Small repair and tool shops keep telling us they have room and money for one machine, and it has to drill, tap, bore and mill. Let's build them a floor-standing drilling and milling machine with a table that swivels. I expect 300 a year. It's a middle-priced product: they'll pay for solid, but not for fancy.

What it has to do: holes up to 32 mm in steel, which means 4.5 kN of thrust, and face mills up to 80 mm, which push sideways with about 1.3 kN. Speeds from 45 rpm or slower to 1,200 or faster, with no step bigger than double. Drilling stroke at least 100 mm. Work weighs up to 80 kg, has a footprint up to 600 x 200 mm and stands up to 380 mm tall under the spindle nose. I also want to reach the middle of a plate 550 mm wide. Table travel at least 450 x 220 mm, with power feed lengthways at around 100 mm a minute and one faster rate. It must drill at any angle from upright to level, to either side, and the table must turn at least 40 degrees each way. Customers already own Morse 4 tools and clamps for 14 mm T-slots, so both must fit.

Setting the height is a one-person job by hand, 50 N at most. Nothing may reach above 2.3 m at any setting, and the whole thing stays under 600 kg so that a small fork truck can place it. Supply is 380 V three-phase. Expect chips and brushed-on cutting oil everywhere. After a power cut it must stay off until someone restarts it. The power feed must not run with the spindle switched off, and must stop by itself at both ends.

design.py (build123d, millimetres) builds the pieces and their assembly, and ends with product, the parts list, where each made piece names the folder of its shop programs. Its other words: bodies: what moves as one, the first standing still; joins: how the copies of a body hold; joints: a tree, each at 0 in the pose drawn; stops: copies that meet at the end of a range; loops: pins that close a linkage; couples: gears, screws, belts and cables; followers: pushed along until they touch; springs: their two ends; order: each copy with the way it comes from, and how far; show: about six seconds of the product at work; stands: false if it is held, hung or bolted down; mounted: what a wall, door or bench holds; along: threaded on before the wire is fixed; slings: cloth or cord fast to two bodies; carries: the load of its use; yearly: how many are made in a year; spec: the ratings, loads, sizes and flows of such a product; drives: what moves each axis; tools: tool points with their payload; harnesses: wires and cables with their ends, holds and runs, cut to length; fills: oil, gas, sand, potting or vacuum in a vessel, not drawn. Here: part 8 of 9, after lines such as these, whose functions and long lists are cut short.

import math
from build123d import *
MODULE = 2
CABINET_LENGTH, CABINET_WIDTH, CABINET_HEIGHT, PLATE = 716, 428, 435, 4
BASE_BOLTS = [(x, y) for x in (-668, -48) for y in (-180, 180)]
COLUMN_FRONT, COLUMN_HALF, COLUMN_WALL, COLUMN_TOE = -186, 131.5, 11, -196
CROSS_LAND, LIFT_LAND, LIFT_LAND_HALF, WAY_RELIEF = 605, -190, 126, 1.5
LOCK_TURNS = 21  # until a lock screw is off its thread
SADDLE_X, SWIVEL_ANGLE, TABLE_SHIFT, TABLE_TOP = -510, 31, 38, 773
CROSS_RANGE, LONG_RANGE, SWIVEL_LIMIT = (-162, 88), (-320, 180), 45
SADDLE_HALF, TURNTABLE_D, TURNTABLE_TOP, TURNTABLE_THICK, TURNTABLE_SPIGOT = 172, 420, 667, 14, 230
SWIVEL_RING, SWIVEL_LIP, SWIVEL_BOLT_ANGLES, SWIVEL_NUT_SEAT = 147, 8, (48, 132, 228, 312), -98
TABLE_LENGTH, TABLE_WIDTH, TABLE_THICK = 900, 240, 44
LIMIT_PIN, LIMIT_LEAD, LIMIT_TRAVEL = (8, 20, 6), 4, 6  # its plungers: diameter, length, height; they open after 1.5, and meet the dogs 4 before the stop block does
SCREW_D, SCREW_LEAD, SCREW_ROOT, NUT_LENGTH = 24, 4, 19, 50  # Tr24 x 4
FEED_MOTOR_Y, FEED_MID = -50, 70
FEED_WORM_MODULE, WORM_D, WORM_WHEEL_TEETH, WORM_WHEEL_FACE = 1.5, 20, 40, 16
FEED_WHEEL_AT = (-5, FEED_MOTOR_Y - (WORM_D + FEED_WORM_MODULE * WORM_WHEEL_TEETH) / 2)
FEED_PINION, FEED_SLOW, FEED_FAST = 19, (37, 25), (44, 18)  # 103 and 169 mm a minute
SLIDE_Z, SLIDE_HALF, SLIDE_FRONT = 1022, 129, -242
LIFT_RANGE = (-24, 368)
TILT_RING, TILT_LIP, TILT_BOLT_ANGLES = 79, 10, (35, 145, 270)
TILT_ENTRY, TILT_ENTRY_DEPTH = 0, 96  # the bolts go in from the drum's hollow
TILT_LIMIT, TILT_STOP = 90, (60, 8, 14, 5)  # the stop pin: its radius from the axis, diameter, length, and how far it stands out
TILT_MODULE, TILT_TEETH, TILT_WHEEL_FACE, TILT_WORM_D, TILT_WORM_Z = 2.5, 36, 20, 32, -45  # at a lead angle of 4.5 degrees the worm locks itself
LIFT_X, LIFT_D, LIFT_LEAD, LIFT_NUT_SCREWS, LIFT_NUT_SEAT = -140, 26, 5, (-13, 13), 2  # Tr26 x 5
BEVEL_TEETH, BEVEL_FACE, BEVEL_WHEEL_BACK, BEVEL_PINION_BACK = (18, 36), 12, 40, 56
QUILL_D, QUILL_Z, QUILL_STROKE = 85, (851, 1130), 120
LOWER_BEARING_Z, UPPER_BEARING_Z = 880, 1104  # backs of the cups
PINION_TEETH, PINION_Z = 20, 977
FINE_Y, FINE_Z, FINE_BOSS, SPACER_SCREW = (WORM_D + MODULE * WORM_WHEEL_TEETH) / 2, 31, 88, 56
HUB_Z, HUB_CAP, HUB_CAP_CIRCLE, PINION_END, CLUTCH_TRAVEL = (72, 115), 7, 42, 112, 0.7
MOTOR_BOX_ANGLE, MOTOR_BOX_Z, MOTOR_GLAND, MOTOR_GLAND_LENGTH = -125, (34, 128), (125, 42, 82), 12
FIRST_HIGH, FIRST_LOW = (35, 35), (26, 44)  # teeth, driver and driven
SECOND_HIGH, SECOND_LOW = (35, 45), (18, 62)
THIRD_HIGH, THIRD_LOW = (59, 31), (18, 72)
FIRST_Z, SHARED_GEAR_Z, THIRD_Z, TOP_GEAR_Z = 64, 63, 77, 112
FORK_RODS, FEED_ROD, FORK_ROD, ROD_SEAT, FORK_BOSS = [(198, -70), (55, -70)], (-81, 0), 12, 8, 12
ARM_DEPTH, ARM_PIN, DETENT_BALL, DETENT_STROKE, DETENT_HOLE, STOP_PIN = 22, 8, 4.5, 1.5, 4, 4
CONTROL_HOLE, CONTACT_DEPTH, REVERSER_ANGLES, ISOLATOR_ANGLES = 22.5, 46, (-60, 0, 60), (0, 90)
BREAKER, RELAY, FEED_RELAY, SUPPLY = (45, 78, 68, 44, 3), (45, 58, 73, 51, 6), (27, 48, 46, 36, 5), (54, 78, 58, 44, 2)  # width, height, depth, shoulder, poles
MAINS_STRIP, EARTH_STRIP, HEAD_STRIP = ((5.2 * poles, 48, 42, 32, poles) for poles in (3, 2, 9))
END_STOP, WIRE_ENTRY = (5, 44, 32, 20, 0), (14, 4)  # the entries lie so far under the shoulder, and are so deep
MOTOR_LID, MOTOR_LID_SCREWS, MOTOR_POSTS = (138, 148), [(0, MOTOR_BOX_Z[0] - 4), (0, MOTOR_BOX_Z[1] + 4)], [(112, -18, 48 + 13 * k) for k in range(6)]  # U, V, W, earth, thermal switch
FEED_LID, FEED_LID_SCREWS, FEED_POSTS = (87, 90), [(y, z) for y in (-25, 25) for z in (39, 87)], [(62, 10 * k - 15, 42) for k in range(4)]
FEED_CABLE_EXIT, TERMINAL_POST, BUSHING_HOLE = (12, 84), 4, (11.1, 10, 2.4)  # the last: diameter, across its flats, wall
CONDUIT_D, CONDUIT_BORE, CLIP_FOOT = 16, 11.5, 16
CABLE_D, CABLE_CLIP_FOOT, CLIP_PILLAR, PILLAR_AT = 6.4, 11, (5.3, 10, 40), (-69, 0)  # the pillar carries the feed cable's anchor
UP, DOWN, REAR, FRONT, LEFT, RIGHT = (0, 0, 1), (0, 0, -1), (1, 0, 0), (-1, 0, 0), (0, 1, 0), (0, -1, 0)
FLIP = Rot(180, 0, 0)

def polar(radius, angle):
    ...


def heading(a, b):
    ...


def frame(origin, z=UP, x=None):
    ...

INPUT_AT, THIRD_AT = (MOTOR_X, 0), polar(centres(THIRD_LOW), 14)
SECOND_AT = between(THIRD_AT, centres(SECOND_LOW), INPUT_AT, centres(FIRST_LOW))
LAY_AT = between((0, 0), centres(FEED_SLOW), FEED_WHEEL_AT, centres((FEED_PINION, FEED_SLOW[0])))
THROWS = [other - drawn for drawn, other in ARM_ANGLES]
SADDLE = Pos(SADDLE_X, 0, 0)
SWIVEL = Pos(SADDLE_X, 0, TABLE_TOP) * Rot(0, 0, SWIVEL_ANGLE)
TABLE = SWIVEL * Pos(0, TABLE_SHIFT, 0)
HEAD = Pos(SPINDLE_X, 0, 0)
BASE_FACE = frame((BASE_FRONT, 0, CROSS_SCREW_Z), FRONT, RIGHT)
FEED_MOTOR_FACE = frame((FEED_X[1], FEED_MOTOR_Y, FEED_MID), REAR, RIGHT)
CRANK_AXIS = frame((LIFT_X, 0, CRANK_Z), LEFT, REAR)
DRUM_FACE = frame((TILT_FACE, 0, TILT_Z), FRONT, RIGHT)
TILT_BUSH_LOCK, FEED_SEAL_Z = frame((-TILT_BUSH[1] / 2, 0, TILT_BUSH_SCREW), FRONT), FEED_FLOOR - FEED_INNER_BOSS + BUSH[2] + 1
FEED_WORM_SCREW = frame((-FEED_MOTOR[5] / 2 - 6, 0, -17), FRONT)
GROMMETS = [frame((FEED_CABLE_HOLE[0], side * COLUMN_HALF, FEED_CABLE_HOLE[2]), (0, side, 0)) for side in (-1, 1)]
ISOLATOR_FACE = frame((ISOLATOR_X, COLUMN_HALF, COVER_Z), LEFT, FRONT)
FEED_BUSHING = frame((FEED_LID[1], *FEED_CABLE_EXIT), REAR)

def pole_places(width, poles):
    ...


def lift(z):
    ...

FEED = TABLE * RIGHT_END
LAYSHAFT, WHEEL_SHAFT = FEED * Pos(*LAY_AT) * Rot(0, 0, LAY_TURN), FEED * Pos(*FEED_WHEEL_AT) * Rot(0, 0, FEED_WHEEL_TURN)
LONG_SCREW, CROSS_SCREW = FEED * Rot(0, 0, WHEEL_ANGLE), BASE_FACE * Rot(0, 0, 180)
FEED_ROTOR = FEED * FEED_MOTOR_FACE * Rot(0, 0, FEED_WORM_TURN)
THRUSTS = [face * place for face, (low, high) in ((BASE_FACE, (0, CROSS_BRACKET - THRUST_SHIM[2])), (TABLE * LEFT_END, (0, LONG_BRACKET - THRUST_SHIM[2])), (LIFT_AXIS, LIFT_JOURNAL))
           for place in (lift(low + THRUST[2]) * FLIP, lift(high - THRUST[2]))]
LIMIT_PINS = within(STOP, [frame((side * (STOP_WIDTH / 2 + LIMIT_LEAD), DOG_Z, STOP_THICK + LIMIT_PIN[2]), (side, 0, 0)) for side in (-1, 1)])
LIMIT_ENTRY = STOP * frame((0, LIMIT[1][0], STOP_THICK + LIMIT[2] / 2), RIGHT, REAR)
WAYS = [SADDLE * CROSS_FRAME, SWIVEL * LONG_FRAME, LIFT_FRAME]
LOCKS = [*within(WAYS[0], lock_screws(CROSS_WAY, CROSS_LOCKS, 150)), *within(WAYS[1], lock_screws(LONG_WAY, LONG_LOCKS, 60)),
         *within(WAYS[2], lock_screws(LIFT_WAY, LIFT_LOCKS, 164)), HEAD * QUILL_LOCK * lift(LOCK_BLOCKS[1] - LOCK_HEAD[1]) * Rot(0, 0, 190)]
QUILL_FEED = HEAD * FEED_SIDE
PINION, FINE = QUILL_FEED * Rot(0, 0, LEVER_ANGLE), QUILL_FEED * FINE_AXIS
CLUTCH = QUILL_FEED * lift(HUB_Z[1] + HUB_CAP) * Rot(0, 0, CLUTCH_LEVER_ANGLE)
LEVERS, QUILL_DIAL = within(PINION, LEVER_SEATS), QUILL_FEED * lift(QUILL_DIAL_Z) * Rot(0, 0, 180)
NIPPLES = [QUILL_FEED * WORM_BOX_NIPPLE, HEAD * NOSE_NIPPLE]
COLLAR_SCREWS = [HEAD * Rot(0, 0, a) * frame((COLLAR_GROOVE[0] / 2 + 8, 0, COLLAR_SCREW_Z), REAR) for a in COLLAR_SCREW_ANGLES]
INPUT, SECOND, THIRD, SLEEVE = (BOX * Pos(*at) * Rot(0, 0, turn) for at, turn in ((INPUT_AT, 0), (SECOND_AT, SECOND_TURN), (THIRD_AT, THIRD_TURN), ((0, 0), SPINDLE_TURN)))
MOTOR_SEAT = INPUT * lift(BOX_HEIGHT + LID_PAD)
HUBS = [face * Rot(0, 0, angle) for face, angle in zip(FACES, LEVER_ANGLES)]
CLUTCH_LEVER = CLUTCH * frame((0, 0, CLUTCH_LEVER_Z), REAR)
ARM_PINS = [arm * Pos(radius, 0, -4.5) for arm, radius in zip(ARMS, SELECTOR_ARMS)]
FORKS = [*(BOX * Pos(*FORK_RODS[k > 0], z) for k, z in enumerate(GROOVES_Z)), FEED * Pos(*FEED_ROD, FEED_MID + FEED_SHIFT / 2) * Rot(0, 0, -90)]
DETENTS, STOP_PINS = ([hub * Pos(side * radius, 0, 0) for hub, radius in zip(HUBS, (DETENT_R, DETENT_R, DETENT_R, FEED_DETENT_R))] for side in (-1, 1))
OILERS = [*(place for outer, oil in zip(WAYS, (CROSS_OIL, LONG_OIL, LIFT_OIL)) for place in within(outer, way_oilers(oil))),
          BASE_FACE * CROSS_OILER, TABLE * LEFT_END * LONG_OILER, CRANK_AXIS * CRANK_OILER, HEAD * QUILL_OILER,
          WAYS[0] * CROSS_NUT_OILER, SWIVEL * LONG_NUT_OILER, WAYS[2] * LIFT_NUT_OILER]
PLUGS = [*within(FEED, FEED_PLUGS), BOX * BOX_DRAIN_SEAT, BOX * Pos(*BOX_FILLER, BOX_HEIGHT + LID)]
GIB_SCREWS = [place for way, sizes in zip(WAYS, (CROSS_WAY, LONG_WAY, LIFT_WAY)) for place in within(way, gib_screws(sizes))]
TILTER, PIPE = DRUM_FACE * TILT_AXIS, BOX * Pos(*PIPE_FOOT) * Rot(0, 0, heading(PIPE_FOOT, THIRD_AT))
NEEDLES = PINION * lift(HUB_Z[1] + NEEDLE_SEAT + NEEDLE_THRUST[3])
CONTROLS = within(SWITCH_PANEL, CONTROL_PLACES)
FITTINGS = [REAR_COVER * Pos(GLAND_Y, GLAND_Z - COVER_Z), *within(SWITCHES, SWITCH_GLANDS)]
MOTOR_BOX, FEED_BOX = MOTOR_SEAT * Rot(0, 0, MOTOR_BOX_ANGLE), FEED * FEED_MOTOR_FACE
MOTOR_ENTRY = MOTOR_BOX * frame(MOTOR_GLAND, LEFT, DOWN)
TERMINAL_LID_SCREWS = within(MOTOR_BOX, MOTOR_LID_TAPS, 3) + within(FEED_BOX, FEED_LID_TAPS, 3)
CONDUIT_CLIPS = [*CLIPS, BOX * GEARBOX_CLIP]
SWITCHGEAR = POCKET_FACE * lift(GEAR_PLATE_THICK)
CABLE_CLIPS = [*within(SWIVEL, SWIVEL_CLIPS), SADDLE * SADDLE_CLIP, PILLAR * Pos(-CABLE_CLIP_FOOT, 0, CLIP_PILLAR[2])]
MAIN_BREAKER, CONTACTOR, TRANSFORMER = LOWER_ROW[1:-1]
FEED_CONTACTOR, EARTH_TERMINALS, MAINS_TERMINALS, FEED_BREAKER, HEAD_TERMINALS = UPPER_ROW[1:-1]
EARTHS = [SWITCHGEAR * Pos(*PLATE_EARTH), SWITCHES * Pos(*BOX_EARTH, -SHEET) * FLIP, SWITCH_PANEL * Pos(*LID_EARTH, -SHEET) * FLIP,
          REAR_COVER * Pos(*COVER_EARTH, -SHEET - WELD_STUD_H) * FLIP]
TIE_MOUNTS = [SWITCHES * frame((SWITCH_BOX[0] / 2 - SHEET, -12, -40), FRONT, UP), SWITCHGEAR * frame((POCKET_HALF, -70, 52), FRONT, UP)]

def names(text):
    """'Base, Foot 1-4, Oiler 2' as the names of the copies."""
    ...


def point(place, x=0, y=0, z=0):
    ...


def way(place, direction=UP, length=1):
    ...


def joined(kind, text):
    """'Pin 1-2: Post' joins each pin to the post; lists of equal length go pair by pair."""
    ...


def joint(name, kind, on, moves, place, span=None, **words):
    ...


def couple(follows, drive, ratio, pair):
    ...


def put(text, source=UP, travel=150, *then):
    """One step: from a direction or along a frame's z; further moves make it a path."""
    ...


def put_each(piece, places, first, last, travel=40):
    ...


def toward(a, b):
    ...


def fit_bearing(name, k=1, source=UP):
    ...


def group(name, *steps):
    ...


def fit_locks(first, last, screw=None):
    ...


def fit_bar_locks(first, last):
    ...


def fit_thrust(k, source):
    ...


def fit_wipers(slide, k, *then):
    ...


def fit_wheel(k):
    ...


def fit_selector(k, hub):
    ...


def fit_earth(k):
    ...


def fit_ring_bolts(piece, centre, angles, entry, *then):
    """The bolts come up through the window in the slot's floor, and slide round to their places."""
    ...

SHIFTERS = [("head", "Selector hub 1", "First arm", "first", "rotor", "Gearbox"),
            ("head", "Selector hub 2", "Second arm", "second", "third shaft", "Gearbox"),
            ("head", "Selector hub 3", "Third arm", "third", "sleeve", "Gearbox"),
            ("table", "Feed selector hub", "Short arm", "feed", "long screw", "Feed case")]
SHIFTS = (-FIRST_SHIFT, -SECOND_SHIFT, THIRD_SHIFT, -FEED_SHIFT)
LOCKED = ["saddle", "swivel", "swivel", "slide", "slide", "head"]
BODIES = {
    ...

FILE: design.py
    "long screw": "Long screw, Thrust collar, Thrust bearing race 3-4, Thrust shim 2, Dial sleeve 2-3, Screw dial 2-3, Dial screw 2-3, Handwheel 2-3, Wheel key 2-3, Wheel washer 2-3, Wheel lock washer 2-3, Wheel nut 2-3, Wheel handle 2, Feed cluster key",
    "feed cluster": "Feed cluster",
    "feed layshaft": "Feed layshaft, Feed slow gear, Feed fast gear, Gear key 1-2, Feed bearing inner 1-2",
    "feed wheel": "Feed pinion shaft, Feed worm wheel, Slip washer, Slip spring, Slip nut 1-2, Feed bearing inner 3-4",
    "feed rotor": "Feed motor shaft, Feed worm, Feed worm screw",
    "lift screw": "Lift screw, Thrust bearing race 5-6, Lift lock nut 1-2, Bevel wheel, Wheel key 4",
    "lift crank": "Crank shaft, Bevel pinion, Lift crank, Crank pin 1-2, Crank handle",
    "slide": "Head slide, Lift gib, Gib screw 5-6, Oiler 5-6, Oiler 13, Way wiper 9-12, Tilt scale, Lift nut, Lift nut screw 1-2, Lift way cover, Way cover screw 5-6, Tilt bush, Tilt bush screw",
    "tilt worm": "Tilt worm",
    "head": """Head body, Tilt bolt 1-3, Tilt washer 1-3, Tilt nut 1-3, Tilt pointer, Badge, Notice plate, Depth scale, Quill key screw, Key lock screw, Tapped lock block, Plain lock block,
               Worm box, Worm box screw 1-3, Worm bearing outer 1-2, Worm spacer, Spacer screw, Grease nipple, Oiler 10, Return spring, Spring cup, Spring cup screw 1-3,
               Gearbox, Sealing ring 1-4, Gearbox screw 1-4, Lid gasket, Gearbox lid, Lid screw 1-6, Lid dowel 1-2, Spindle cap, Speed plate, Spindle motor,
               Motor stud 1-4, Motor nut 1-4, Shaft bearing outer 1-5, Sleeve foot bearing outer, Sleeve bearing outer, Input bearing outer, Sleeve seal, Gearbox seal 1-2,
               Fork rod 1-2, Plug ring 3-4, Plug ring 6, Oil plug 2, Breather 2, Sight glass 2,
               Switch box, Switch box screw 1-3, Switch panel, Switch panel screw 1-4, Cam switch 1-2, Cam switch contacts 1-2, Start button, Start contacts, Off button, Off contacts,
               Emergency stop, Stop contacts, Conduit fitting 2-3, Motor gland, Conduit nut 2-3, Earth screw 1-2, Earth nut 3-6, Earth lock washer 2-3, Tie mount 1,
               Conduit clip 5, Clip screw 5, Spindle motor lid, Terminal lid screw 1-2, Switch box end 1-2, Switch box rim, Switch gasket,
               Tilt wheel, Tilt wheel screw 1-4, Tilt dowel 1-2, Tilt stop pin, Pump housing, Pump screw 1-2, Oil pipe""",
    "quill": "Quill, Nose cap, Nose felt, Nose bearing cup, Tail bearing cup, Depth collar, Collar screw 1-2, Quill buffer, Depth rod, Depth rod nut 1-3, Depth nut 1-2, Depth pointer, Quill seal, Grease nipple 2",
    "spindle": "Spindle, Drawbar, Nose bearing cone, Tail bearing cone, Preload spacer, Tab washer, Preload nut",
    "pinion": "Pinion shaft, Pinion circlip, Clutch spring",
    "feed hub": "Feed hub, Quill dial, Quill dial screw, Hub cap, Hub cap screw 1-3, Feed lever 1-3, Ball knob 1-3, Clutch bearing washer 1",
    "clutch cage": "Clutch bearing needles",
    "clutch screw": "Clutch screw, Clutch lever, Lever grip 5, Clutch bearing washer 2",
    "clutch wheel": "Clutch wheel",
    "fine worm": "Fine worm, Worm bearing inner 1-2, Worm circlip, Fine dial, Fine dial screw, Fine handwheel, Fine wheel screw",
    "rotor": "Spindle motor shaft, Input shaft, Feather key 1, Shaft bearing inner 1, Input bearing inner, Impeller",
    "first cluster": "First cluster",
    "second shaft": "Second shaft, Shared gear, First wheel, Circlip, Shaft key 1, Shaft bearing inner 2, Shaft bearing inner 4",
    "third shaft": "Third shaft, Top gear, Feather key 2, Shaft key 2, Shaft bearing inner 3, Shaft bearing inner 5",
    "second cluster": "Second cluster, Second wheel, Cluster key",
    "sleeve": "Drive sleeve, Sleeve foot bearing inner, Sleeve bearing inner, Sleeve circlip",
    "third cluster": "Third cluster, Bull gear",
    **{f"selector {k}": f"{hub}, {arm}, Arm pin {k}, Selector shaft {k}, Selector seal {k}, Selector lever {k}, Lever grip {k}, Selector stop pin {k}, Detent body {k}, Arm cross pin {k}"
       for k, (_, hub, arm, *_) in enumerate(SHIFTERS, 1)},
    **{f"{row[3]} fork": f"{row[3].capitalize()} fork" for row in SHIFTERS},
    **{f"thrust cage {k}": f"Thrust bearing balls {k}" for k in range(1, 7)},
    **{f"detent {k}": f"Detent ball {k}" for k in range(1, 5)},
    **{f"lock {k}": f"Lock screw {k}, Lock bar {k}" for k in (1, 2, 3)},
    **{f"limit {k}": f"Limit plunger {k}" for k in (1, 2)},
    "lock 4": "Lock screw 4, Lock handle 1", "lock 5": "Lock screw 5, Lock handle 2", "lock 6": "Quill lock bolt, Lock handle 3",
    "feed switch": "Cam switch knob 1", "spindle switch": "Cam switch knob 2", "main switch": "Main switch knob",
    "start": "Start button head", "off": "Off button head", "stop": "Emergency stop head",
}

JOINS = [
    *joined("weld", """Cabinet side 1-2: Cabinet end 1; Cabinet side 1-2: Cabinet end 2; Foot 1-2, Gusset 1-2, Bolt pad 2, Bolt pad 4: Cabinet side 2;
            Foot 3-4, Gusset 3-4, Bolt pad 1, Bolt pad 3: Cabinet side 1; Gusset 1-4: Foot 1-4; Cabinet side 1-2, Cabinet end 1-2: Chip tray"""),  # MAG fillet welds
    *joined("weld", "Panel nut 1-4: Cabinet side 1; Panel nut 5-8: Cabinet side 2; Panel nut 9-12: Cabinet end 1; Panel nut 13-16: Cabinet end 2; Cover stud: Rear cover"),  # projection and stud welds
    *joined("weld", "Switch box end 1-2, Switch box rim: Switch box; Switch box end 1-2: Switch box rim"),  # unbroken TIG seams
    *joined("glue", "Cover gasket: Rear cover; Switch gasket: Switch panel; Oil pipe: Pump housing"),  # self-adhesive; retaining compound
    *joined("glue", "Badge, Notice plate, Depth scale, Tilt pointer: Head body; Speed plate: Gearbox; Tilt scale, Way wiper 9-12: Head slide; Way wiper 1-4: Saddle; Way wiper 5-8: Swivel; Nose felt: Nose cap; Tie mount 1-2: Switch box, Column"),
    *joined("press", """Lock bar 1-3, Lock handle 1-2: Lock screw 1-5; Oiler 1-2, Oiler 11: Saddle; Oiler 3-4, Oiler 12, Oil tube: Swivel; Oiler 5-6, Oiler 13: Head slide; Oiler 10, Tilt dowel 1-2, Tilt stop pin: Head body; Crank pin 1-2: Crank shaft;
            Oil tube: Long nut; Arm cross pin 1-4: Selector shaft 1-4; Lock handle 3: Quill lock bolt; Worm bearing inner 1-2: Fine worm; Worm bearing outer 1-2: Worm box;
            Oiler 7, Journal bush 1-2: Cross bracket; Oiler 8, Journal bush 3: Long bracket; Journal bush 4, Feed case seal, Feed worm seal, Feed case dowel 1-2: Feed case; Journal bush 5: Column;
            Oiler 9, Journal bush 6-7: Crank bracket; Journal bush 8: Lift bearing plate; Bracket dowel 1-2: Base; Bracket dowel 3-6: Table; Feed plate seal: Feed plate;
            Feed bearing inner 3-4: Feed pinion shaft; Feed slow gear, Feed fast gear, Feed bearing inner 1-2: Feed layshaft;
            Feed bearing outer 1, Feed bearing outer 3: Feed case; Feed cluster key: Long screw;
            Nose bearing cup, Tail bearing cup, Quill buffer, Quill seal: Quill; Nose bearing cone, Tail bearing cone: Spindle; Spindle cap: Gearbox lid;
            Shaft bearing outer 1-3, Sleeve foot bearing outer, Gearbox seal 1, Lid dowel 1-2: Gearbox; Sleeve seal, Gearbox seal 2: Gearbox lid;
            Shaft bearing inner 1, Input bearing inner, Feather key 1, Impeller: Input shaft; Shaft bearing inner 2, Shaft bearing inner 4: Second shaft;
            Shaft bearing inner 3, Shaft bearing inner 5, Feather key 2: Third shaft; Sleeve foot bearing inner, Sleeve bearing inner: Drive sleeve; Second wheel: Second cluster;
            Selector stop pin 1-4: Selector hub 1-3, Feed selector hub; Bull gear: Third cluster; Arm pin 1-4: First arm, Second arm, Third arm, Short arm"""),
    *joined("snap", "Main breaker, Contactor, Transformer, End stop 1-2: Rail 1; Feed contactor, Mains terminals, Earth terminals, Feed breaker, Head terminals, End stop 3-4: Rail 2; Duct lid: Duct; Cord bushing: Feed motor lid"),
    *joined("rests", "Drawbar: Spindle"),
]

SQUARE = {"table swivel": -SWIVEL_ANGLE}
RACK_RATE = math.pi * MODULE * PINION_TEETH / 360
JOINTS = [
    joint("cross slide", "slide", "frame", "saddle", frame((SADDLE_X, 0, CROSS_LAND), REAR), CROSS_RANGE, after=SQUARE),
    joint("cross handwheel", "hinge", "frame", "cross screw", BASE_FACE),
    joint("table swivel", "hinge", "saddle", "swivel", SADDLE * lift(TURNTABLE_TOP), (-SWIVEL_LIMIT - SWIVEL_ANGLE, SWIVEL_LIMIT - SWIVEL_ANGLE),
          after={"long slide": -120}, holds_by=names("Swivel, Saddle")),  # no stop ends its rated range, and its four clamping nuts are no joints
    joint("long slide", "slide", "swivel", "table", SWIVEL * frame((0, 0, -TABLE_THICK), LEFT), LONG_RANGE, after=SQUARE),
    joint("long handwheels", "hinge", "table", "long screw", FEED),
    joint("feed layshaft", "hinge", "table", "feed layshaft", LAYSHAFT * lift(FEED_MID)),
    joint("feed wheel", "hinge", "table", "feed wheel", WHEEL_SHAFT * lift(FEED_MID)),
    joint("feed rotor", "hinge", "table", "feed rotor", FEED_ROTOR),
    joint("head lift", "slide", "frame", "slide", Pos(LIFT_LAND, 0, SLIDE_Z), LIFT_RANGE, after={**SQUARE, "cross slide": -40}),
    joint("lift screw", "hinge", "frame", "lift screw", THRUSTS[5]),
    joint("lift crank", "hinge", "frame", "lift crank", CRANK_AXIS * lift(COLUMN_HALF)),
    joint("head tilt", "hinge", "slide", "head", DRUM_FACE, (-TILT_LIMIT, TILT_LIMIT), after={"head lift": 200}, holds_by=names("Head body, Head slide")),  # its three clamping nuts are no joints
    joint("tilt worm", "hinge", "slide", "tilt worm", TILTER),
    joint("quill", "slide", "head", "quill", HEAD * lift(PINION_Z) * FLIP, (0, QUILL_STROKE), after={"head lift": 200}),
    joint("feed levers", "hinge", "head", "pinion", QUILL_FEED),
    joint("clutch cone", "slide", "pinion", "feed hub", QUILL_FEED * lift(HUB_Z[1]), (-CLUTCH_TRAVEL, 0)),
    joint("clutch cage", "hinge", "feed hub", "clutch cage", NEEDLES),
    joint("clutch screw", "screw", "pinion", "clutch screw", CLUTCH, (-360 * CLUTCH_TRAVEL / 1.5, 0), pitch=1.5),  # from shut to open; it can be unscrewed further
    joint("clutch wheel", "hinge", "head", "clutch wheel", QUILL_FEED * lift(FINE_Z)),
    joint("fine feed", "hinge", "head", "fine worm", FINE),
    joint("spindle", "hinge", "quill", "spindle", HEAD * lift(LOWER_BEARING_Z)),
    joint("sleeve", "hinge", "head", "sleeve", SLEEVE),
    joint("third shaft", "hinge", "head", "third shaft", THIRD * lift(THIRD_Z)),
    joint("second shaft", "hinge", "head", "second shaft", SECOND * lift(THIRD_Z)),
    joint("rotor", "hinge", "head", "rotor", MOTOR_SEAT),
    *(joint(f"{row[3]} {piece}", "slide", on, f"{row[3]} {piece}", place, (0, shift))
      for row, fork, shaft, shift in zip(SHIFTERS, FORKS, (INPUT, THIRD, SLEEVE, FEED), SHIFTS) for piece, on, place in (("fork", row[0], fork), ("cluster", row[4], shaft))),
    *(joint(f"selector {k}", "hinge", row[0], f"selector {k}", HUBS[k - 1], (0, THROWS[k - 1]), holds_by=names(f"Detent ball {k}, {row[5]}")) for k, row in enumerate(SHIFTERS, 1)),
    *(joint(f"thrust cage {k}", "hinge", "table" if k in (3, 4) else "frame", f"thrust cage {k}", place) for k, place in enumerate(THRUSTS, 1)),
    *(joint(f"detent {k}", "slide", f"selector {k}", f"detent {k}", place, (0, DETENT_STROKE)) for k, place in enumerate(DETENTS, 1)),
    *(joint(f"lock {k}", "screw", LOCKED[k - 1], f"lock {k}", LOCKS[k - 1], (0, 360 * LOCK_TURNS), pitch=1.5, comes_out=True) for k in range(1, 7)),  # their bars and handles swing clear all round
    *(joint(f"limit {k}", "slide", "swivel", f"limit {k}", place, (-LIMIT_TRAVEL, 0)) for k, place in enumerate(LIMIT_PINS, 1)),
    joint("main switch", "hinge", "frame", "main switch", ISOLATOR_FACE, ISOLATOR_ANGLES, holds_by=names("Main switch knob, Main switch")),
    *(joint(name, "hinge", "head", name, CONTROLS[k - 1], REVERSER_ANGLES[::2], holds_by=names(f"Cam switch knob {k}, Cam switch {k}")) for k, name in enumerate(("feed switch", "spindle switch"), 1)),
    *(joint(name, "slide", "head", name, place, (-4, 0)) for name, place in zip(("start", "off", "stop"), CONTROLS[2:])),
]

# The ratios are those of the gears in mesh as drawn, with the cone clutch open; shut, it ties the clutch wheel to the feed levers
COUPLES = [
    {**couple("cross handwheel", "cross slide", -360 / SCREW_LEAD, "Cross screw, Cross nut"), "left": True},
    couple("long handwheels", "long slide", -360 / SCREW_LEAD, "Long screw, Long nut"),
    couple("feed layshaft", "long handwheels", -FEED_SLOW[1] / FEED_SLOW[0], "Feed slow gear, Feed cluster"),
    couple("feed wheel", "feed layshaft", -FEED_SLOW[0] / FEED_PINION, "Feed pinion shaft, Feed slow gear"),
    couple("feed rotor", "feed wheel", WORM_WHEEL_TEETH, "Feed worm, Feed worm wheel"),
    couple("lift screw", "head lift", -360 / LIFT_LEAD, "Lift screw, Lift nut"),
    couple("lift crank", "lift screw", BEVEL_TEETH[1] / BEVEL_TEETH[0], "Bevel pinion, Bevel wheel"),
    couple("tilt worm", "head tilt", -TILT_TEETH, "Tilt worm, Tilt wheel"),
    couple("feed levers", "quill", 1 / RACK_RATE, "Pinion shaft, Quill"),
    couple("clutch wheel", "fine feed", -1 / WORM_WHEEL_TEETH, "Clutch wheel, Fine worm"),
    *(couple(f"{gears} cluster", f"{gears} fork", 1, f"{gears.capitalize()} cluster, {gears.capitalize()} fork") for _, _, _, gears, *_ in SHIFTERS),
    couple("sleeve", "spindle", 1, "Drive sleeve, Spindle"),
    couple("third shaft", "sleeve", -THIRD_LOW[1] / THIRD_LOW[0], "Third shaft, Bull gear"),
    couple("second shaft", "third shaft", -SECOND_HIGH[1] / SECOND_HIGH[0], "Shared gear, Second cluster"),
    couple("rotor", "second shaft", -FIRST_HIGH[1] / FIRST_HIGH[0], "First cluster, Shared gear"),
]

INWARD, ALONG_TABLE, TABLE_FRONT = way(FEED, DOWN), way(TABLE, LEFT), way(TABLE, FRONT)
# Set screws, studs, levers, detents and the pins of the selectors go in with locking sealant; the feed motor's flange is bedded in liquid gasket.
ORDER = [
    put("Cabinet end 1"), put("Panel nut 9-12", FRONT), put("Cabinet end 2"), put("Panel nut 13-16", REAR, 30, [0, 0, 450]), put("Foot 1-2", LEFT), put("Foot 3-4", RIGHT), put("Gusset 1-4"),
    put("Cabinet side 1-2", UP, 450), put("Panel nut 1-4", LEFT, 30, [0, 0, 450]), put("Panel nut 5-8", RIGHT, 30, [0, 0, 450]),
    put("Bolt pad 1-4"), put("Chip tray"), put("Base"),
    *(put(f"Base washer {k}", DOWN, 170, [-CABINET_LENGTH / 2 - x, 0, 0], [0, y, 0]) for k, (x, y) in enumerate(BASE_BOLTS, 1)), put("Base bolt 1-4", DOWN, 50),

    group("cross nut", put("Cross nut"), put("Backlash screw 1-2", REAR)),
    group("cross bracket", put("Cross bracket"), put("Journal bush 1", REAR), put("Journal bush 2", FRONT), put("Oiler 7")),
    put("@cross nut"), put("Cross screw", FRONT, 400), put("Bracket dowel 1-2", FRONT), fit_thrust(1, FRONT), put("@cross bracket", FRONT, 200),
    put("Cross bracket screw 1-4", FRONT), fit_thrust(2, FRONT), put("Thrust shim 1", FRONT),
    fit_wipers("Saddle", 1, *fit_ring_bolts("Swivel bolt", SWIVEL, SWIVEL_BOLT_ANGLES, -SWIVEL_ANGLE)),
    put("@saddle", FRONT, 450), put("Cross gib", FRONT, 350), *put_each("Gib screw", GIB_SCREWS, 1, 2, 50), put("Cross nut screw 1-2"),
    *fit_wheel(1), *fit_bar_locks(1, 1), *put_each("Oiler", OILERS, 1, 2), put("Oiler 11", LEFT, 40),
    fit_wipers("Swivel", 2), put("@swivel"),
    *(put(f"{piece} {k}", UP, rise, way(SWIVEL, side, 50)) for k, side in enumerate((REAR, FRONT, FRONT, REAR), 1) for piece, rise in (("Swivel washer", 15), ("Swivel nut", 12.5))),
    group("long nut", put("Long nut"), put("Backlash screw 3-4", ALONG_TABLE)),
    put("@long nut"), put("Long nut screw 1-2"), put("Oil tube", TABLE_FRONT), put("Oiler 12", TABLE_FRONT, 40),
    put("Table", ALONG_TABLE, 700), put("Long gib", way(WAYS[1], LEFT), 460), *put_each("Gib screw", GIB_SCREWS, 3, 4, 50),
    *fit_bar_locks(2, 3), *put_each("Oiler", OILERS, 3, 4), put("Stop block", TABLE_FRONT), put("Dog nut 1", ALONG_TABLE, 200), put("Dog nut 2", FEED, 250),
    put("Table dog 1-2", TABLE_FRONT), put("Stop screw 1-6", TABLE_FRONT), put("Limit switch, Limit plunger 1-2", TABLE_FRONT), put("Limit switch screw 1-2", TABLE_FRONT),
    put("Bracket dowel 3-4", ALONG_TABLE), put("Bracket dowel 5-6", FEED), group("long bracket", put("Long bracket"), put("Journal bush 3", FEED), put("Oiler 8")),
    put("Long screw", FEED, 1050), put("Thrust collar", ALONG_TABLE), fit_thrust(3, ALONG_TABLE), put("@long bracket", ALONG_TABLE), put("Bracket screw 1-3", ALONG_TABLE),
    fit_thrust(4, ALONG_TABLE), put("Thrust shim 2", ALONG_TABLE), *fit_wheel(2), put("Feed cluster key", way(LONG_SCREW, REAR), 20),

    *(group(f"arm {k}", put(row[2]), put(f"Arm pin {k}", ARM_PINS[k - 1] * FLIP, 20)) for k, row in enumerate(SHIFTERS, 1)),
    group("feed shifter", put("Feed cluster"), put("Feed fork", TABLE_FRONT), put("@arm 4", TABLE_FRONT)),
    group("feed layshaft", put("Feed layshaft"), put("Gear key 1-2", way(LAYSHAFT, REAR), 20), put("Feed slow gear", FEED), put("Feed fast gear", INWARD),
          put("Feed bearing inner 1, Feed bearing outer 1", FEED), put("Feed bearing inner 2, Feed bearing outer 2", INWARD)),
    group("feed wheel", put("Feed pinion shaft"), *(put(piece, INWARD) for piece in ("Feed worm wheel", "Slip washer", "Slip spring", "Slip nut 1", "Slip nut 2")),
          put("Feed bearing inner 3, Feed bearing outer 3", FEED), put("Feed bearing inner 4, Feed bearing outer 4", INWARD)),
    group("feed shafts", put("@feed layshaft"), put("@feed wheel", way(FEED, polar(1, heading(LAY_AT, FEED_WHEEL_AT))), 60)),  # finished on the bench, they go into the case in mesh
    group("feed plate", put("Feed plate"), put("Feed plate seal", FEED)),
    group("feed box", put("Feed case"), put("Journal bush 4", FEED), put("Feed case dowel 1-2", INWARD),
          put("@feed shifter", INWARD), *fit_selector(4, "Feed selector hub"), put("Feed fork rod", INWARD),
          put("@feed shafts", INWARD), put("Feed motor stud 1-4", FEED_ROTOR, 20),
          {**put("Feed worm", FEED_ROTOR, 70), "lead": math.pi * FEED_WORM_MODULE, "at": point(FEED_ROTOR)}, put("Feed worm seal", FEED_ROTOR, 30), put("Feed motor, Feed motor shaft", FEED_ROTOR, 40),
          *(put(f"Feed motor nut {k}", FEED_ROTOR, 7.2, way(FEED * FEED_MOTOR_FACE, polar(1, 90 * k - 45), 30)) for k in range(1, 5)),
          put("Feed worm screw", FEED_ROTOR * FEED_WORM_SCREW, 80),  # through the case's open side, onto the motor's shaft
          put("Feed gasket", INWARD), put("@feed plate", INWARD), put("Feed case screw 1-4", INWARD),
          *put_each("Plug ring", PLUGS, 1, 2), put("Oil plug 1", PLUGS[0], 40), put("Breather 1", PLUGS[1], 40), put("Plug ring 5", FEED), put("Sight glass 1", FEED)),

    # The box goes on in gear, while the left handwheel turns the key into the cluster; its outer seal follows over a fitting sleeve
    put("@feed box", FEED, 220), put("Bracket screw 4-6", FEED), put("Feed case seal", FEED, 80), *fit_wheel(3),

    group("column", put("Column"), put("Journal bush 5", DOWN, 350)), put("@column"), put("Column washer 1-6"), put("Column bolt 1-6"),
    put("Bevel wheel", UP, 26, [0, 200, 0]), put("Lift nut", FRONT),
    group("lift screw", put("Lift screw"), put("Wheel key 4", REAR, 20)), put("@lift screw", UP, 760), fit_thrust(5, UP),
    group("lift bearing", put("Lift bearing plate"), put("Journal bush 8")), put("@lift bearing"), put("Lift plate screw 1-3"), fit_thrust(6, UP), put("Lift lock nut 1"), put("Lift lock nut 2"),
    group("crank", put("Crank bracket"), put("Journal bush 6", RIGHT), put("Journal bush 7", LEFT), put("Oiler 9"),
          put("Crank shaft", LEFT, 200), put("Bevel pinion", RIGHT), put("Crank pin 1", REAR), put("Lift crank", LEFT), put("Crank pin 2"), put("Crank handle", LEFT)),
    put("@crank", LEFT), put("Crank bracket screw 1-4", LEFT, 25),
    fit_wipers("Head slide", 3), put("@head slide", UP, 800), put("Lift gib", UP, 800), *put_each("Gib screw", GIB_SCREWS, 5, 6, 50), put("Lift nut screw 1-2", FRONT, 200), *fit_locks(4, 5),
    *put_each("Oiler", OILERS, 5, 6), put("Oiler 13", LEFT, 40), put("Tilt scale", FRONT), put("Column cap"), put("Column cap screw 1-4"),
    put("Cross way cover", RIGHT, 450), put("Way cover screw 1-2", REAR, 100), put("Way cover screw 3-4", FRONT, 12),
    put("Lift way cover", FRONT, 30), put("Way cover screw 5-6", DOWN, 12), put("Way cover screw 7-8", FRONT, 12),

    group("spindle", put("Spindle"), put("Nose bearing cup, Nose bearing cone", UP, 500)),
    group("nose cap", put("Nose cap"), put("Nose felt")),
    group("quill", put("Quill"), put("Quill seal", DOWN), put("@spindle", DOWN, 500), put("Tail bearing cup, Tail bearing cone", UP, 250),
          *(put(piece, UP, 250) for piece in ("Preload spacer", "Tab washer", "Preload nut")),
          put("@nose cap", DOWN), put("Quill buffer", DOWN), put("Depth collar", DOWN), *put_each("Collar screw", COLLAR_SCREWS, 1, 2), put("Grease nipple 2", NIPPLES[1], 20)),
    group("fine worm", put("Fine worm"), fit_bearing("Worm", 1, FINE), put("Worm spacer", FINE), fit_bearing("Worm", 2, FINE), put("Worm circlip", FINE)),
    group("worm box", put("Worm box"), put("Clutch wheel", LEFT), {**put("@fine worm", FINE), "lead": math.pi * MODULE, "at": point(FINE)}, put("Spacer screw", RIGHT),
          put("Fine dial", FINE), put("Fine handwheel", FINE), put("Fine dial screw, Fine wheel screw", DOWN, 20), put("Grease nipple 1")),
    group("feed hub", put("Feed hub"), put("Quill dial", LEFT, 30), put("Quill dial screw", FRONT, 15)),
    group("head", put("Head body"), put("Depth scale", FRONT), put("Tapped lock block", LEFT), put("@quill", DOWN, 450), put("Quill key screw", FRONT), put("Key lock screw", FRONT),
          put("Depth rod nut 1", FRONT), put("Depth rod", UP, 100), put("Depth nut 1"), put("Depth nut 2"), put("Depth rod nut 2"), put("Depth pointer"), put("Depth rod nut 3"),
          put("Pinion shaft", RIGHT, 240), put("Pinion circlip", LEFT), put("@worm box", RIGHT), put("Worm box screw 1-3", RIGHT), put("Clutch spring", RIGHT),
          put("@feed hub", RIGHT), put("Hub cap", RIGHT), put("Hub cap screw 1-3", RIGHT),
          *(put(piece, RIGHT) for piece in ("Clutch bearing washer 1", "Clutch bearing needles", "Clutch bearing washer 2", "Clutch screw")), put("Clutch lever", CLUTCH_LEVER), put("Lever grip 5", CLUTCH_LEVER),
          *put_each("Feed lever", LEVERS, 1, 3), *put_each("Ball knob", LEVERS, 1, 3), put("Return spring", LEFT), put("Spring cup", LEFT), put("Spring cup screw 1-3", LEFT),
          put("Plain lock block", LEFT), *fit_locks(6, 6, "Quill lock bolt"), put("Oiler 10", LEFT, 20), put("Badge, Notice plate, Tilt pointer", RIGHT, 40),
          put("Tilt dowel 1-2, Tilt stop pin", REAR), put("Tilt wheel", REAR), put("Tilt wheel screw 1-4", REAR)),
    *fit_ring_bolts("Tilt bolt", DRUM_FACE, TILT_BOLT_ANGLES, TILT_ENTRY, way(DRUM_FACE, polar(-TILT_RING, TILT_ENTRY)), way(DRUM_FACE, UP, 150)), put("@head", FRONT, 80),
    *(put(f"{piece} {k}", FRONT, rise, way(HEAD, side, 70)) for k, side in enumerate((RIGHT, LEFT, DOWN), 1) for piece, rise in (("Tilt washer", 18), ("Tilt nut", 15.5))),
    {**put("Tilt worm", TILTER), "lead": math.pi * TILT_MODULE, "at": point(TILTER)}, put("Tilt bush", TILTER, 70), put("Tilt bush screw", TILTER * TILT_BUSH_LOCK, 30),  # packed with grease

    group("gearbox", put("Gearbox"), put("Gearbox seal 1", UP, 200), put("Plug ring 3", DOWN), put("Oil plug 2", DOWN),
          put("Plug ring 6", LEFT), put("Sight glass 2", LEFT), put("Speed plate", RIGHT),
          put("Conduit clip 5", DOWN, 20), put("Clip screw 5", DOWN, 20)),
    put("@gearbox", UP, 200), put("Sealing ring 1-4", UP, 200), put("Gearbox screw 1-4", UP, 200),
    group("second cluster", put("Second cluster"), put("Cluster key", way(THIRD, FRONT), 20), put("Second wheel", DOWN)),
    group("third cluster", put("Third cluster"), put("Bull gear", DOWN)),
    group("input shaft", put("Input shaft"), fit_bearing("Input"), put("Feather key 1", REAR, 20), put("First cluster", DOWN), put("Pump housing", DOWN), put("Impeller", DOWN),
          fit_bearing("Shaft", 1, DOWN), put("First fork", RIGHT), put("@arm 1", RIGHT)),
    group("second shaft", put("Second shaft"), fit_bearing("Shaft", 2, DOWN), put("Shaft key 1", way(SECOND, REAR), 20), put("Shared gear"), put("First wheel"), put("Circlip"), fit_bearing("Shaft", 4)),
    group("third shaft", put("Third shaft"), put("Feather key 2, Shaft key 2", way(THIRD, REAR), 20), put("Top gear"), fit_bearing("Shaft", 5), put("@second cluster", DOWN),
          fit_bearing("Shaft", 3, DOWN), put("Second fork", toward(THIRD_AT, FORK_RODS[1])), put("@arm 2", RIGHT)),
    group("drive sleeve", put("Drive sleeve"), fit_bearing("Sleeve foot", 1, DOWN), put("Sleeve circlip", DOWN), put("@third cluster"), fit_bearing("Sleeve"),
          put("Third fork", toward((0, 0), FORK_RODS[1])), put("@arm 3", RIGHT)),
    # The shafts are finished under the bench press, meshed in a fixture and lowered in together; warmed to 60 C, the floor's seats take the outer rings without force
    group("gear train", put("@second shaft"), put("@third shaft", toward(SECOND_AT, THIRD_AT)), put("@input shaft", toward(SECOND_AT, INPUT_AT)), put("@drive sleeve", toward(THIRD_AT, (0, 0)))),
    put("@gear train", UP, 200), put("Pump screw 1-2"), put("Oil pipe"), put("Fork rod 1-2"),
    *(step for k in (1, 2, 3) for step in fit_selector(k, f"Selector hub {k}")),
    put("Lid dowel 1-2"), put("Lid gasket"), put("Gearbox lid"), put("Lid screw 1-6"), put("Sleeve seal, Gearbox seal 2"), put("Plug ring 4"), put("Breather 2"),
    put("Drawbar", UP, 450), put("Spindle cap"), put("Motor stud 1-4"), put("Spindle motor, Spindle motor shaft"),
    put("Motor nut 1-2", UP, 11.5, [0, 60, 0]), put("Motor nut 3", UP, 11.5, [-70, 0, 0]), put("Motor nut 4", UP, 11.5, [0, -60, 0]), put("Motor gland", MOTOR_ENTRY, 20),

    put("Main switch, Main switch knob", LEFT, 30), put("Main switch contacts", RIGHT, 60, [150, 0, 0]),
    group("switchgear", put("Switchgear plate"), put("Rail 1-2, Duct", REAR), put("Rail screw 1-6", REAR),
          *(put(pair, LEFT, 170) for pair in ("End stop 1, End stop 3", "Main breaker, Feed contactor", "Earth terminals", "Mains terminals", "Contactor, Feed breaker",
                                              "Transformer, Head terminals", "End stop 2, End stop 4"))),
    put("Tie mount 2", TIE_MOUNTS[1], 20, [150, 0, 0]), put("@switchgear", REAR), put("Switchgear plate screw 1-4", REAR), *put_each("Grommet", GROMMETS, 1, 2, 20),
    put("Clip pillar", REAR), *put_each("Cable clip", CABLE_CLIPS, 1, 4, 10), put("Clip screw 6-7", TABLE_FRONT, 10), put("Clip screw 8", LEFT, 12), put("Pillar screw", REAR),
    put("Earth stud", REAR), *fit_earth(1), put("Duct lid", REAR),
    *put_each("Conduit clip", CONDUIT_CLIPS, 1, 4, 12), *put_each("Clip screw", CONDUIT_CLIPS, 1, 4, 12),
    group("switch box", put("Switch box"), put("Switch box end 1"), put("Switch box end 2", DOWN), put("Switch box rim", FRONT)),
    put("@switch box", LEFT), put("Switch box screw 1-3", LEFT, 30), put("Conduit fitting 2-3", REAR, 30), put("Conduit nut 2-3", FRONT), put("Tie mount 1", TIE_MOUNTS[0], 20),
    put("Earth screw 1", REAR, 30), *fit_earth(2),
    group("switch panel", put("Switch panel"), put("Switch gasket", REAR), put("Earth screw 2", FRONT), *fit_earth(3),
          *(put(pair, FRONT, 70) for pair in ("Cam switch 1, Cam switch knob 1", "Cam switch 2, Cam switch knob 2", "Start button, Start button head", "Off button, Off button head",
                                              "Emergency stop, Emergency stop head")),
          put("Cam switch contacts 1-2, Start contacts, Off contacts, Stop contacts", REAR)),
    put("@switch panel", FRONT), put("Switch panel screw 1-4", FRONT, 20),
    group("feed motor lid", put("Feed motor lid"), put("Cord bushing", DOWN, 20)), put("@feed motor lid", DOWN, 30), put("Spindle motor lid", TERMINAL_LID_SCREWS[0], 30),
    *put_each("Terminal lid screw", TERMINAL_LID_SCREWS, 1, 6, 20),
    group("rear cover", put("Rear cover"), put("Cover stud", FRONT), put("Cover gasket", FRONT), *fit_earth(4), put("Mains gland, Conduit fitting 1", REAR), put("Mains gland nut, Conduit nut 1", FRONT)),
    put("Cover spacer 1-4", REAR, 20), put("@rear cover", REAR), put("Rear cover screw 1-4", REAR),
    *(put(pieces, side) for cover, screws, side in (("Side panel 1", "1-4", RIGHT), ("Side panel 2", "5-8", LEFT), ("End panel 1", "9-12", REAR), ("End panel 2", "13-16", FRONT))
      for pieces in (f"Panel spacer {screws}", cover, f"Panel screw {screws}")),
]


# ---- Wiring
# Supply: 380 V three-phase with earth, 4.7 A: mains lead, terminals, lockable main switch, main breaker, contactor.
# Control: 24 V, 1 A, from the transformer through the emergency stop, the spindle motor's thermal switches, the off and the start button to the contactor's coil.
# The contactor holds itself in. From its coil the 24 V go on through the spindle switch's control pole, shut in either direction, to that of the feed switch,
# which picks the limit contact of its own direction, and so to the feed contactor's coil. The table feeds only while the spindle is switched on;
# a dog stops the feed alone, and only toward itself; no button bridges a limit.
# The transformer's 0 V is earthed, so that an earth fault blows its fuse and can't bridge a stop button.
# The contactor's poles 4 are its holding contact; the coil lies between poles 5, which are joined inside, and the upper pole 6. The feed contactor's coil lies between its lower poles 4 and 5.
# Spindle motor, 4 A: contactor, head conduit, reversing switch, motor conduit.
# Feed motor, 0.62 A: contactor, head conduit, reversing switch, back to the feed breaker, feed contactor, feed cable.
def terminal_end(copy, place, pins, out=UP, by="ferrule"):
    middle = [sum(v) / len(pins) for v in zip(*pins.values())]
    return {"on": names(copy)[0], "by": by, "at": point(place, *middle), "out": way(place, out), "pins": {str(k): point(place, *at) for k, at in pins.items()}}


def rail_end(copy, place, sizes, side, poles=()):
    width, height, _, shoulder, count = sizes
    pins = {k: (x, side * (height / 2 - WIRE_ENTRY[1]), shoulder - WIRE_ENTRY[0]) for k, x in enumerate(pole_places(width, count), 1) if k in poles or not poles}
    return terminal_end(copy, place, pins, (0, side, 0))


def motor_end(copy, place, posts, out):
    return {**terminal_end(copy, place, dict(enumerate(posts, 1)), out, f"ring M{TERMINAL_POST}"), "row": way(place, REAR)}


def switch_end(copy, place, rows, count, poles=()):
    spots = [(10 * (k - (count - 1) / 2), row, CONTACT_DEPTH) for row in rows for k in range(count)]
    return terminal_end(copy, place * FLIP, {k: at for k, at in enumerate(spots, 1) if k in poles or not poles})


def earth_end(copy, place, height, direction):
    return {"on": names(copy)[0], "by": "ring M5", "at": point(place, z=height), "out": list(direction), "row": way(place)}


def hold(place, direction=UP, by=None):
    return {"at": point(place), "along": way(place, direction), **({"by": names(by)[0]} if by else {})}


def phases(net, start, end, size, amps, first=1, last=1):
    return [[f"{net}{k + 1}", f"{start}.{first + k}", f"{end}.{last + k}", f"{size} {colour}", amps] for k, colour in enumerate(CORES)]


def control(*wires):
    return [[*wire.split(), "0.5 mm2 flex red", 0.4] for wire in wires]


def in_duct(*via):
    return {"via": list(via), "in": "Duct-1"}


def conduit(*via):
    return {"via": list(via), "cover": "conduit 12"}


CORES, EARTH_WIRE = ("red", "black", "brown"), "1.5 mm2 flex green-yellow"
LIMIT_CORES = (("LEFT", "x2.8", "brown"), ("RIGHT", "x2.9", "grey"), ("FEED", "k2.4", "black"))
TIE_HOLDS = [{"tie": f"Tie mount-{k}", **hold(place * lift(height), LEFT)} for k, (place, height) in enumerate(zip(TIE_MOUNTS, (7.2, 7.7)), 1)]
FITTING_HOLDS = [hold(place * lift(12), by=f"Conduit fitting {k}") for k, place in enumerate(FITTINGS, 1)]
CLIP_HOLDS = [hold(place * lift(CONDUIT_D / 2 + 1.5), LEFT, f"Conduit clip {k}") for k, place in enumerate(CONDUIT_CLIPS, 1)]
CABLE_HOLDS = [hold(place * lift(CABLE_D / 2 + 1.5), LEFT, f"Cable clip {k}") for k, place in enumerate(CABLE_CLIPS, 1)]
GROMMET_HOLDS = [hold(place * lift(-COLUMN_WALL / 2), by=f"Grommet {k}") for k, place in enumerate(GROMMETS, 1)]
COVER_LOOP, MAINS_LOOP = ((76, 108, 46), (78, 60, 56), (68, 30, 62), (46, 42, 64)), ((-72, 112, 52), (-76, 66, 64), (-68, 38, 70), (-48, 46, 66))
HARNESSES = [
    {"name": "Supply", "after": "Earth nut-2",
     "ends": {"x1": rail_end("Mains terminals", MAINS_TERMINALS, MAINS_STRIP, -1), "q0": switch_end("Main switch contacts", ISOLATOR_FACE, [-5, 5], 3),
              "q1": rail_end("Main breaker", MAIN_BREAKER, BREAKER, 1)},
     "holds": {"a": hold(SWITCHGEAR * Pos(-14, 0, 18), REAR)},
     "runs": [in_duct("q0", 106, point(SWITCHGEAR, 55, 0, 18), point(SWITCHGEAR, 20, 0, 11), "a"),
              ["a", 56, point(SWITCHGEAR, -23, 12, 22), "x1"], ["a", 68, point(SWITCHGEAR, -52, -12, 30), "q1"]],
     "wires": [*phases("L", "x1", "q0", "1.5 mm2", 4.7), *phases("M", "q0", "q1", "1.5 mm2", 4.7, 4)]},
    {"name": "Links", "after": "Earth nut-2",
     "ends": {"q1": rail_end("Main breaker", MAIN_BREAKER, BREAKER, -1), "k": rail_end("Contactor", CONTACTOR, RELAY, -1, (1, 2, 3)), "t": rail_end("Transformer", TRANSFORMER, SUPPLY, -1)},
     "holds": {"a": hold(SWITCHGEAR * Pos(-32, -128, 38), REAR)},
     "runs": [["q1", 30, "a"], ["a", 32, "k"], ["a", 90, point(SWITCHGEAR, 25, -130, 36), "t"]],
     "wires": [*phases("Q", "q1", "k", "1.5 mm2", 4.7), *phases("Q", "q1", "t", "0.75 mm2", 0.1)[:2]]},
    {"name": "Holding link", "after": "Earth nut-2",
     "ends": {"contact": rail_end("Contactor", CONTACTOR, RELAY, -1, [4]), "coil": rail_end("Contactor", CONTACTOR, RELAY, -1, [5])},
     "runs": [["contact", 35, point(CONTACTOR, 7.5, -44, 37), "coil"]], "wires": control("RUN contact.4 coil.5")},
    {"name": "Feed link", "after": "Earth nut-2",
     "ends": {"q2": rail_end("Feed breaker", FEED_BREAKER, BREAKER, -1), "k2": rail_end("Feed contactor", FEED_CONTACTOR, FEED_RELAY, -1, (1, 2, 3))},
     "runs": [["q2", 102, point(SWITCHGEAR, -20, 19, 44), point(SWITCHGEAR, -52, 22, 38), "k2"]], "wires": phases("FB", "q2", "k2", "0.75 mm2", 0.62)},
    {"name": "Earth link", "after": "Earth nut-2",
     "ends": {"xe": rail_end("Earth terminals", EARTH_TERMINALS, EARTH_STRIP, 1, [2]), "stud": earth_end("Earth stud", EARTHS[0], 4.7, RIGHT)},
     "runs": [["xe", 53, "stud"]], "wires": [["PE", "xe.2", "stud.1", EARTH_WIRE]]},
    {"name": "Cover earth", "after": "Earth nut-4",
     "ends": {"stud": earth_end("Earth stud", EARTHS[0], 5.7, LEFT), "cover": earth_end("Cover stud", EARTHS[3], 4.7, DOWN)},
     "runs": [["stud", 350, *(point(SWITCHGEAR, *at) for at in ((35, 126, 10), (76, 122, 30), (80, 80, 56), (78, 15, 68), (66, 0, 78), (66, 40, 82))), "cover"]],
     "wires": [["PE", "stud.1", "cover.1", EARTH_WIRE]]},
    {"name": "Panel", "after": "Earth nut-2",
     "ends": {"xe": rail_end("Earth terminals", EARTH_TERMINALS, EARTH_STRIP, -1, [2]), "x2": rail_end("Head terminals", HEAD_TERMINALS, HEAD_STRIP, -1, range(1, 8)),
              "k": rail_end("Contactor", CONTACTOR, RELAY, 1), "t": rail_end("Transformer", TRANSFORMER, SUPPLY, 1), "k2": rail_end("Feed contactor", FEED_CONTACTOR, FEED_RELAY, -1, [5])},
     "holds": {name: hold(SWITCHGEAR * Pos(x, 0, 32), REAR) for name, x in (("a", 6), ("b", 24))},
     "runs": [in_duct("xe", 88, point(SWITCHGEAR, -37.5, 12, 28), point(SWITCHGEAR, -35, 2, 30), point(SWITCHGEAR, -15, 0, 36), "a"),
              in_duct("k2", 100, point(SWITCHGEAR, -52.5, 12, 32), point(SWITCHGEAR, -50, 2, 36), point(SWITCHGEAR, -30, 0, 40), "a"), ["k", 50, point(SWITCHGEAR, -7.5, -12, 38), "a"], in_duct("a", 18, "b"),
              ["b", 56, point(SWITCHGEAR, 37.5, 12, 28), "x2"], ["b", 39, point(SWITCHGEAR, 38, -12, 35), "t"]],
     "wires": [*phases("K", "k", "x2", "1.5 mm2", 4.7), ["PE", "xe.2", "x2.4", EARTH_WIRE], ["0V>PE", "t.2", "x2.4", "0.75 mm2 green-yellow"],  # one side of the 24 V is earthed
               *control("24V t.1 x2.5", "0V t.2 k.6", "0V k.6 k2.5", "READY x2.6 k.4", "RUN x2.7 k.5")]},
    {"name": "Feed cable", "after": "Earth nut-2",
     "ends": {"motor": motor_end("Feed motor", FEED_BOX, FEED_POSTS, UP), "outer": {"by": "strip", "body": "table", **hold(FEED_BOX * FEED_BUSHING * lift(-8))},
              "inner": {"by": "strip", **hold(CABLE_CLIPS[3] * Pos(0, 10, CABLE_D / 2 + 1.5), LEFT)},
              "k2": rail_end("Feed contactor", FEED_CONTACTOR, FEED_RELAY, 1, (1, 2, 3)), "xe": rail_end("Earth terminals", EARTH_TERMINALS, EARTH_STRIP, -1, [1])},
     "holds": {"lid": hold(FEED_BOX * FEED_BUSHING * lift(-1.5), by="Cord bushing"), "grommet": GROMMET_HOLDS[0], "anchor": CABLE_HOLDS[3]},
     "runs": [["motor", 44, "outer"], ["outer", 6.5, "lid"],
              # swivelled 45 degrees forward and at the ends of both slides, the motor is 1140 from the grommet; the loop hangs lower for it
              ["lid", 1250, [-164, -350, 466], [-180, -350, 330], [-184, -348, 190], [-162, -345, 118], [-118, -340, 97], [-78, -332, 126], [-60, -322, 200], [-58, -312, 350],
               [-61, -295, 473], [-85, -250, 567], [-123, -185, 627], "grommet", 455, [-100, -70, 720], [-43, -75, 890], point(SWITCHGEAR, -80, -90, 46), "anchor", 10, "inner"],
              ["inner", 138, point(SWITCHGEAR, -81, 70, 45), point(SWITCHGEAR, -79, 112, 38), "k2"], ["inner", 64, "xe"]],
     "cables": [{"kind": "4x0.75 flex cable", "d": CABLE_D, "from": "inner", "to": "outer",
                 "cores": [*([f"FM{k}", str(k), str(k), colour, 0.62] for k, colour in enumerate(CORES, 1)), ["PE", "4", "4", "green-yellow", 0]]}],
     "wires": [*phases("FM", "inner", "k2", "0.75 mm2", 0.62), *phases("FM", "outer", "motor", "0.75 mm2", 0.62),
               *(["PE", *ends, "0.75 mm2 green-yellow"] for ends in (("inner.4", "xe.1"), ("outer.4", "motor.4")))]},
    {"name": "Limit cable", "after": "Earth nut-2",
     "ends": {"limit": terminal_end("Limit switch", LIMIT_ENTRY, {k: (*polar(1.4, 120 * k), -8) for k in (1, 2, 3)}), "inner": {"by": "strip", **hold(TIE_MOUNTS[1] * Pos(0, 20, 7.7), LEFT)},
              "x2": rail_end("Head terminals", HEAD_TERMINALS, HEAD_STRIP, -1, (8, 9)), "k2": rail_end("Feed contactor", FEED_CONTACTOR, FEED_RELAY, -1, [4])},
     "holds": {**{f"clip{k}": clip for k, clip in enumerate(CABLE_HOLDS[:3], 1)}, "grommet": GROMMET_HOLDS[1], "tie": TIE_HOLDS[1]},
     "runs": [["limit", 91, "clip1", 100, "clip2", 345, [-735, 140, 650], [-760, 190, 590], [-720, 205, 560], [-675, 185, 605], "clip3",  # a loop for the swivel, and one for the cross slide
               770, [-570, 205, 570], [-510, 232, 475], [-400, 238, 456], [-280, 236, 468], [-190, 225, 540], [-140, 195, 632], "grommet",
               380, [-100, 70, 720], [-43, 75, 890], "tie", 20, "inner"],
              ["inner", 118, point(SWITCHGEAR, 70, 0, 56), "x2"], in_duct("inner", 210, *(point(SWITCHGEAR, *at) for at in ((66, -6, 52), (40, 0, 52), (-40, 0, 50), (-52.5, 12, 44))), "k2")],
     "cables": [{"kind": "3x0.75 flex cable", "d": CABLE_D, "from": "inner", "to": "limit", "cores": [[net, str(k), str(k), colour, 0.4] for k, (net, _, colour) in enumerate(LIMIT_CORES, 1)]}],
     "wires": [[net, f"inner.{k}", end, f"0.75 mm2 {colour}", 0.4] for k, (net, end, colour) in enumerate(LIMIT_CORES, 1)]},
    {"name": "Motor conduit", "after": "Earth nut-4",
     "ends": {"switch": switch_end("Cam switch contacts 2", CONTROLS[1], [-12], 3), "pe": earth_end("Earth screw 1", EARTHS[1], 5.7, UP),
              "motor": motor_end("Spindle motor", MOTOR_BOX, MOTOR_POSTS, LEFT),
              "off": switch_end("Off contacts", CONTROLS[3], [0], 2, [1]), "stop": switch_end("Stop contacts", CONTROLS[4], [0], 2, [2])},
     "holds": {"box": FITTING_HOLDS[2], "clip": CLIP_HOLDS[-1], "entry": hold(MOTOR_ENTRY * lift(MOTOR_GLAND_LENGTH / 2), by="Motor gland")},
     "runs": [["switch", 150, "box"], ["pe", 130, "box"], ["off", 140, "box"], ["stop", 145, "box"], ["entry", 60, "motor"],
              conduit("box", 195, [-430, 130, 1160], "clip", 495, [-290, -20, 1180], [-272, -95, 1195], [-272, -138, 1235], [-288, -160, 1290], [-315, -165, 1350], [-345, -158, 1415], "entry")],
     "wires": [*phases("SM", "switch", "motor", "1.5 mm2 flex", 4), ["PE", "pe.1", "motor.4", EARTH_WIRE], *control("SAFE stop.2 motor.5", "COOL motor.6 off.1")]},
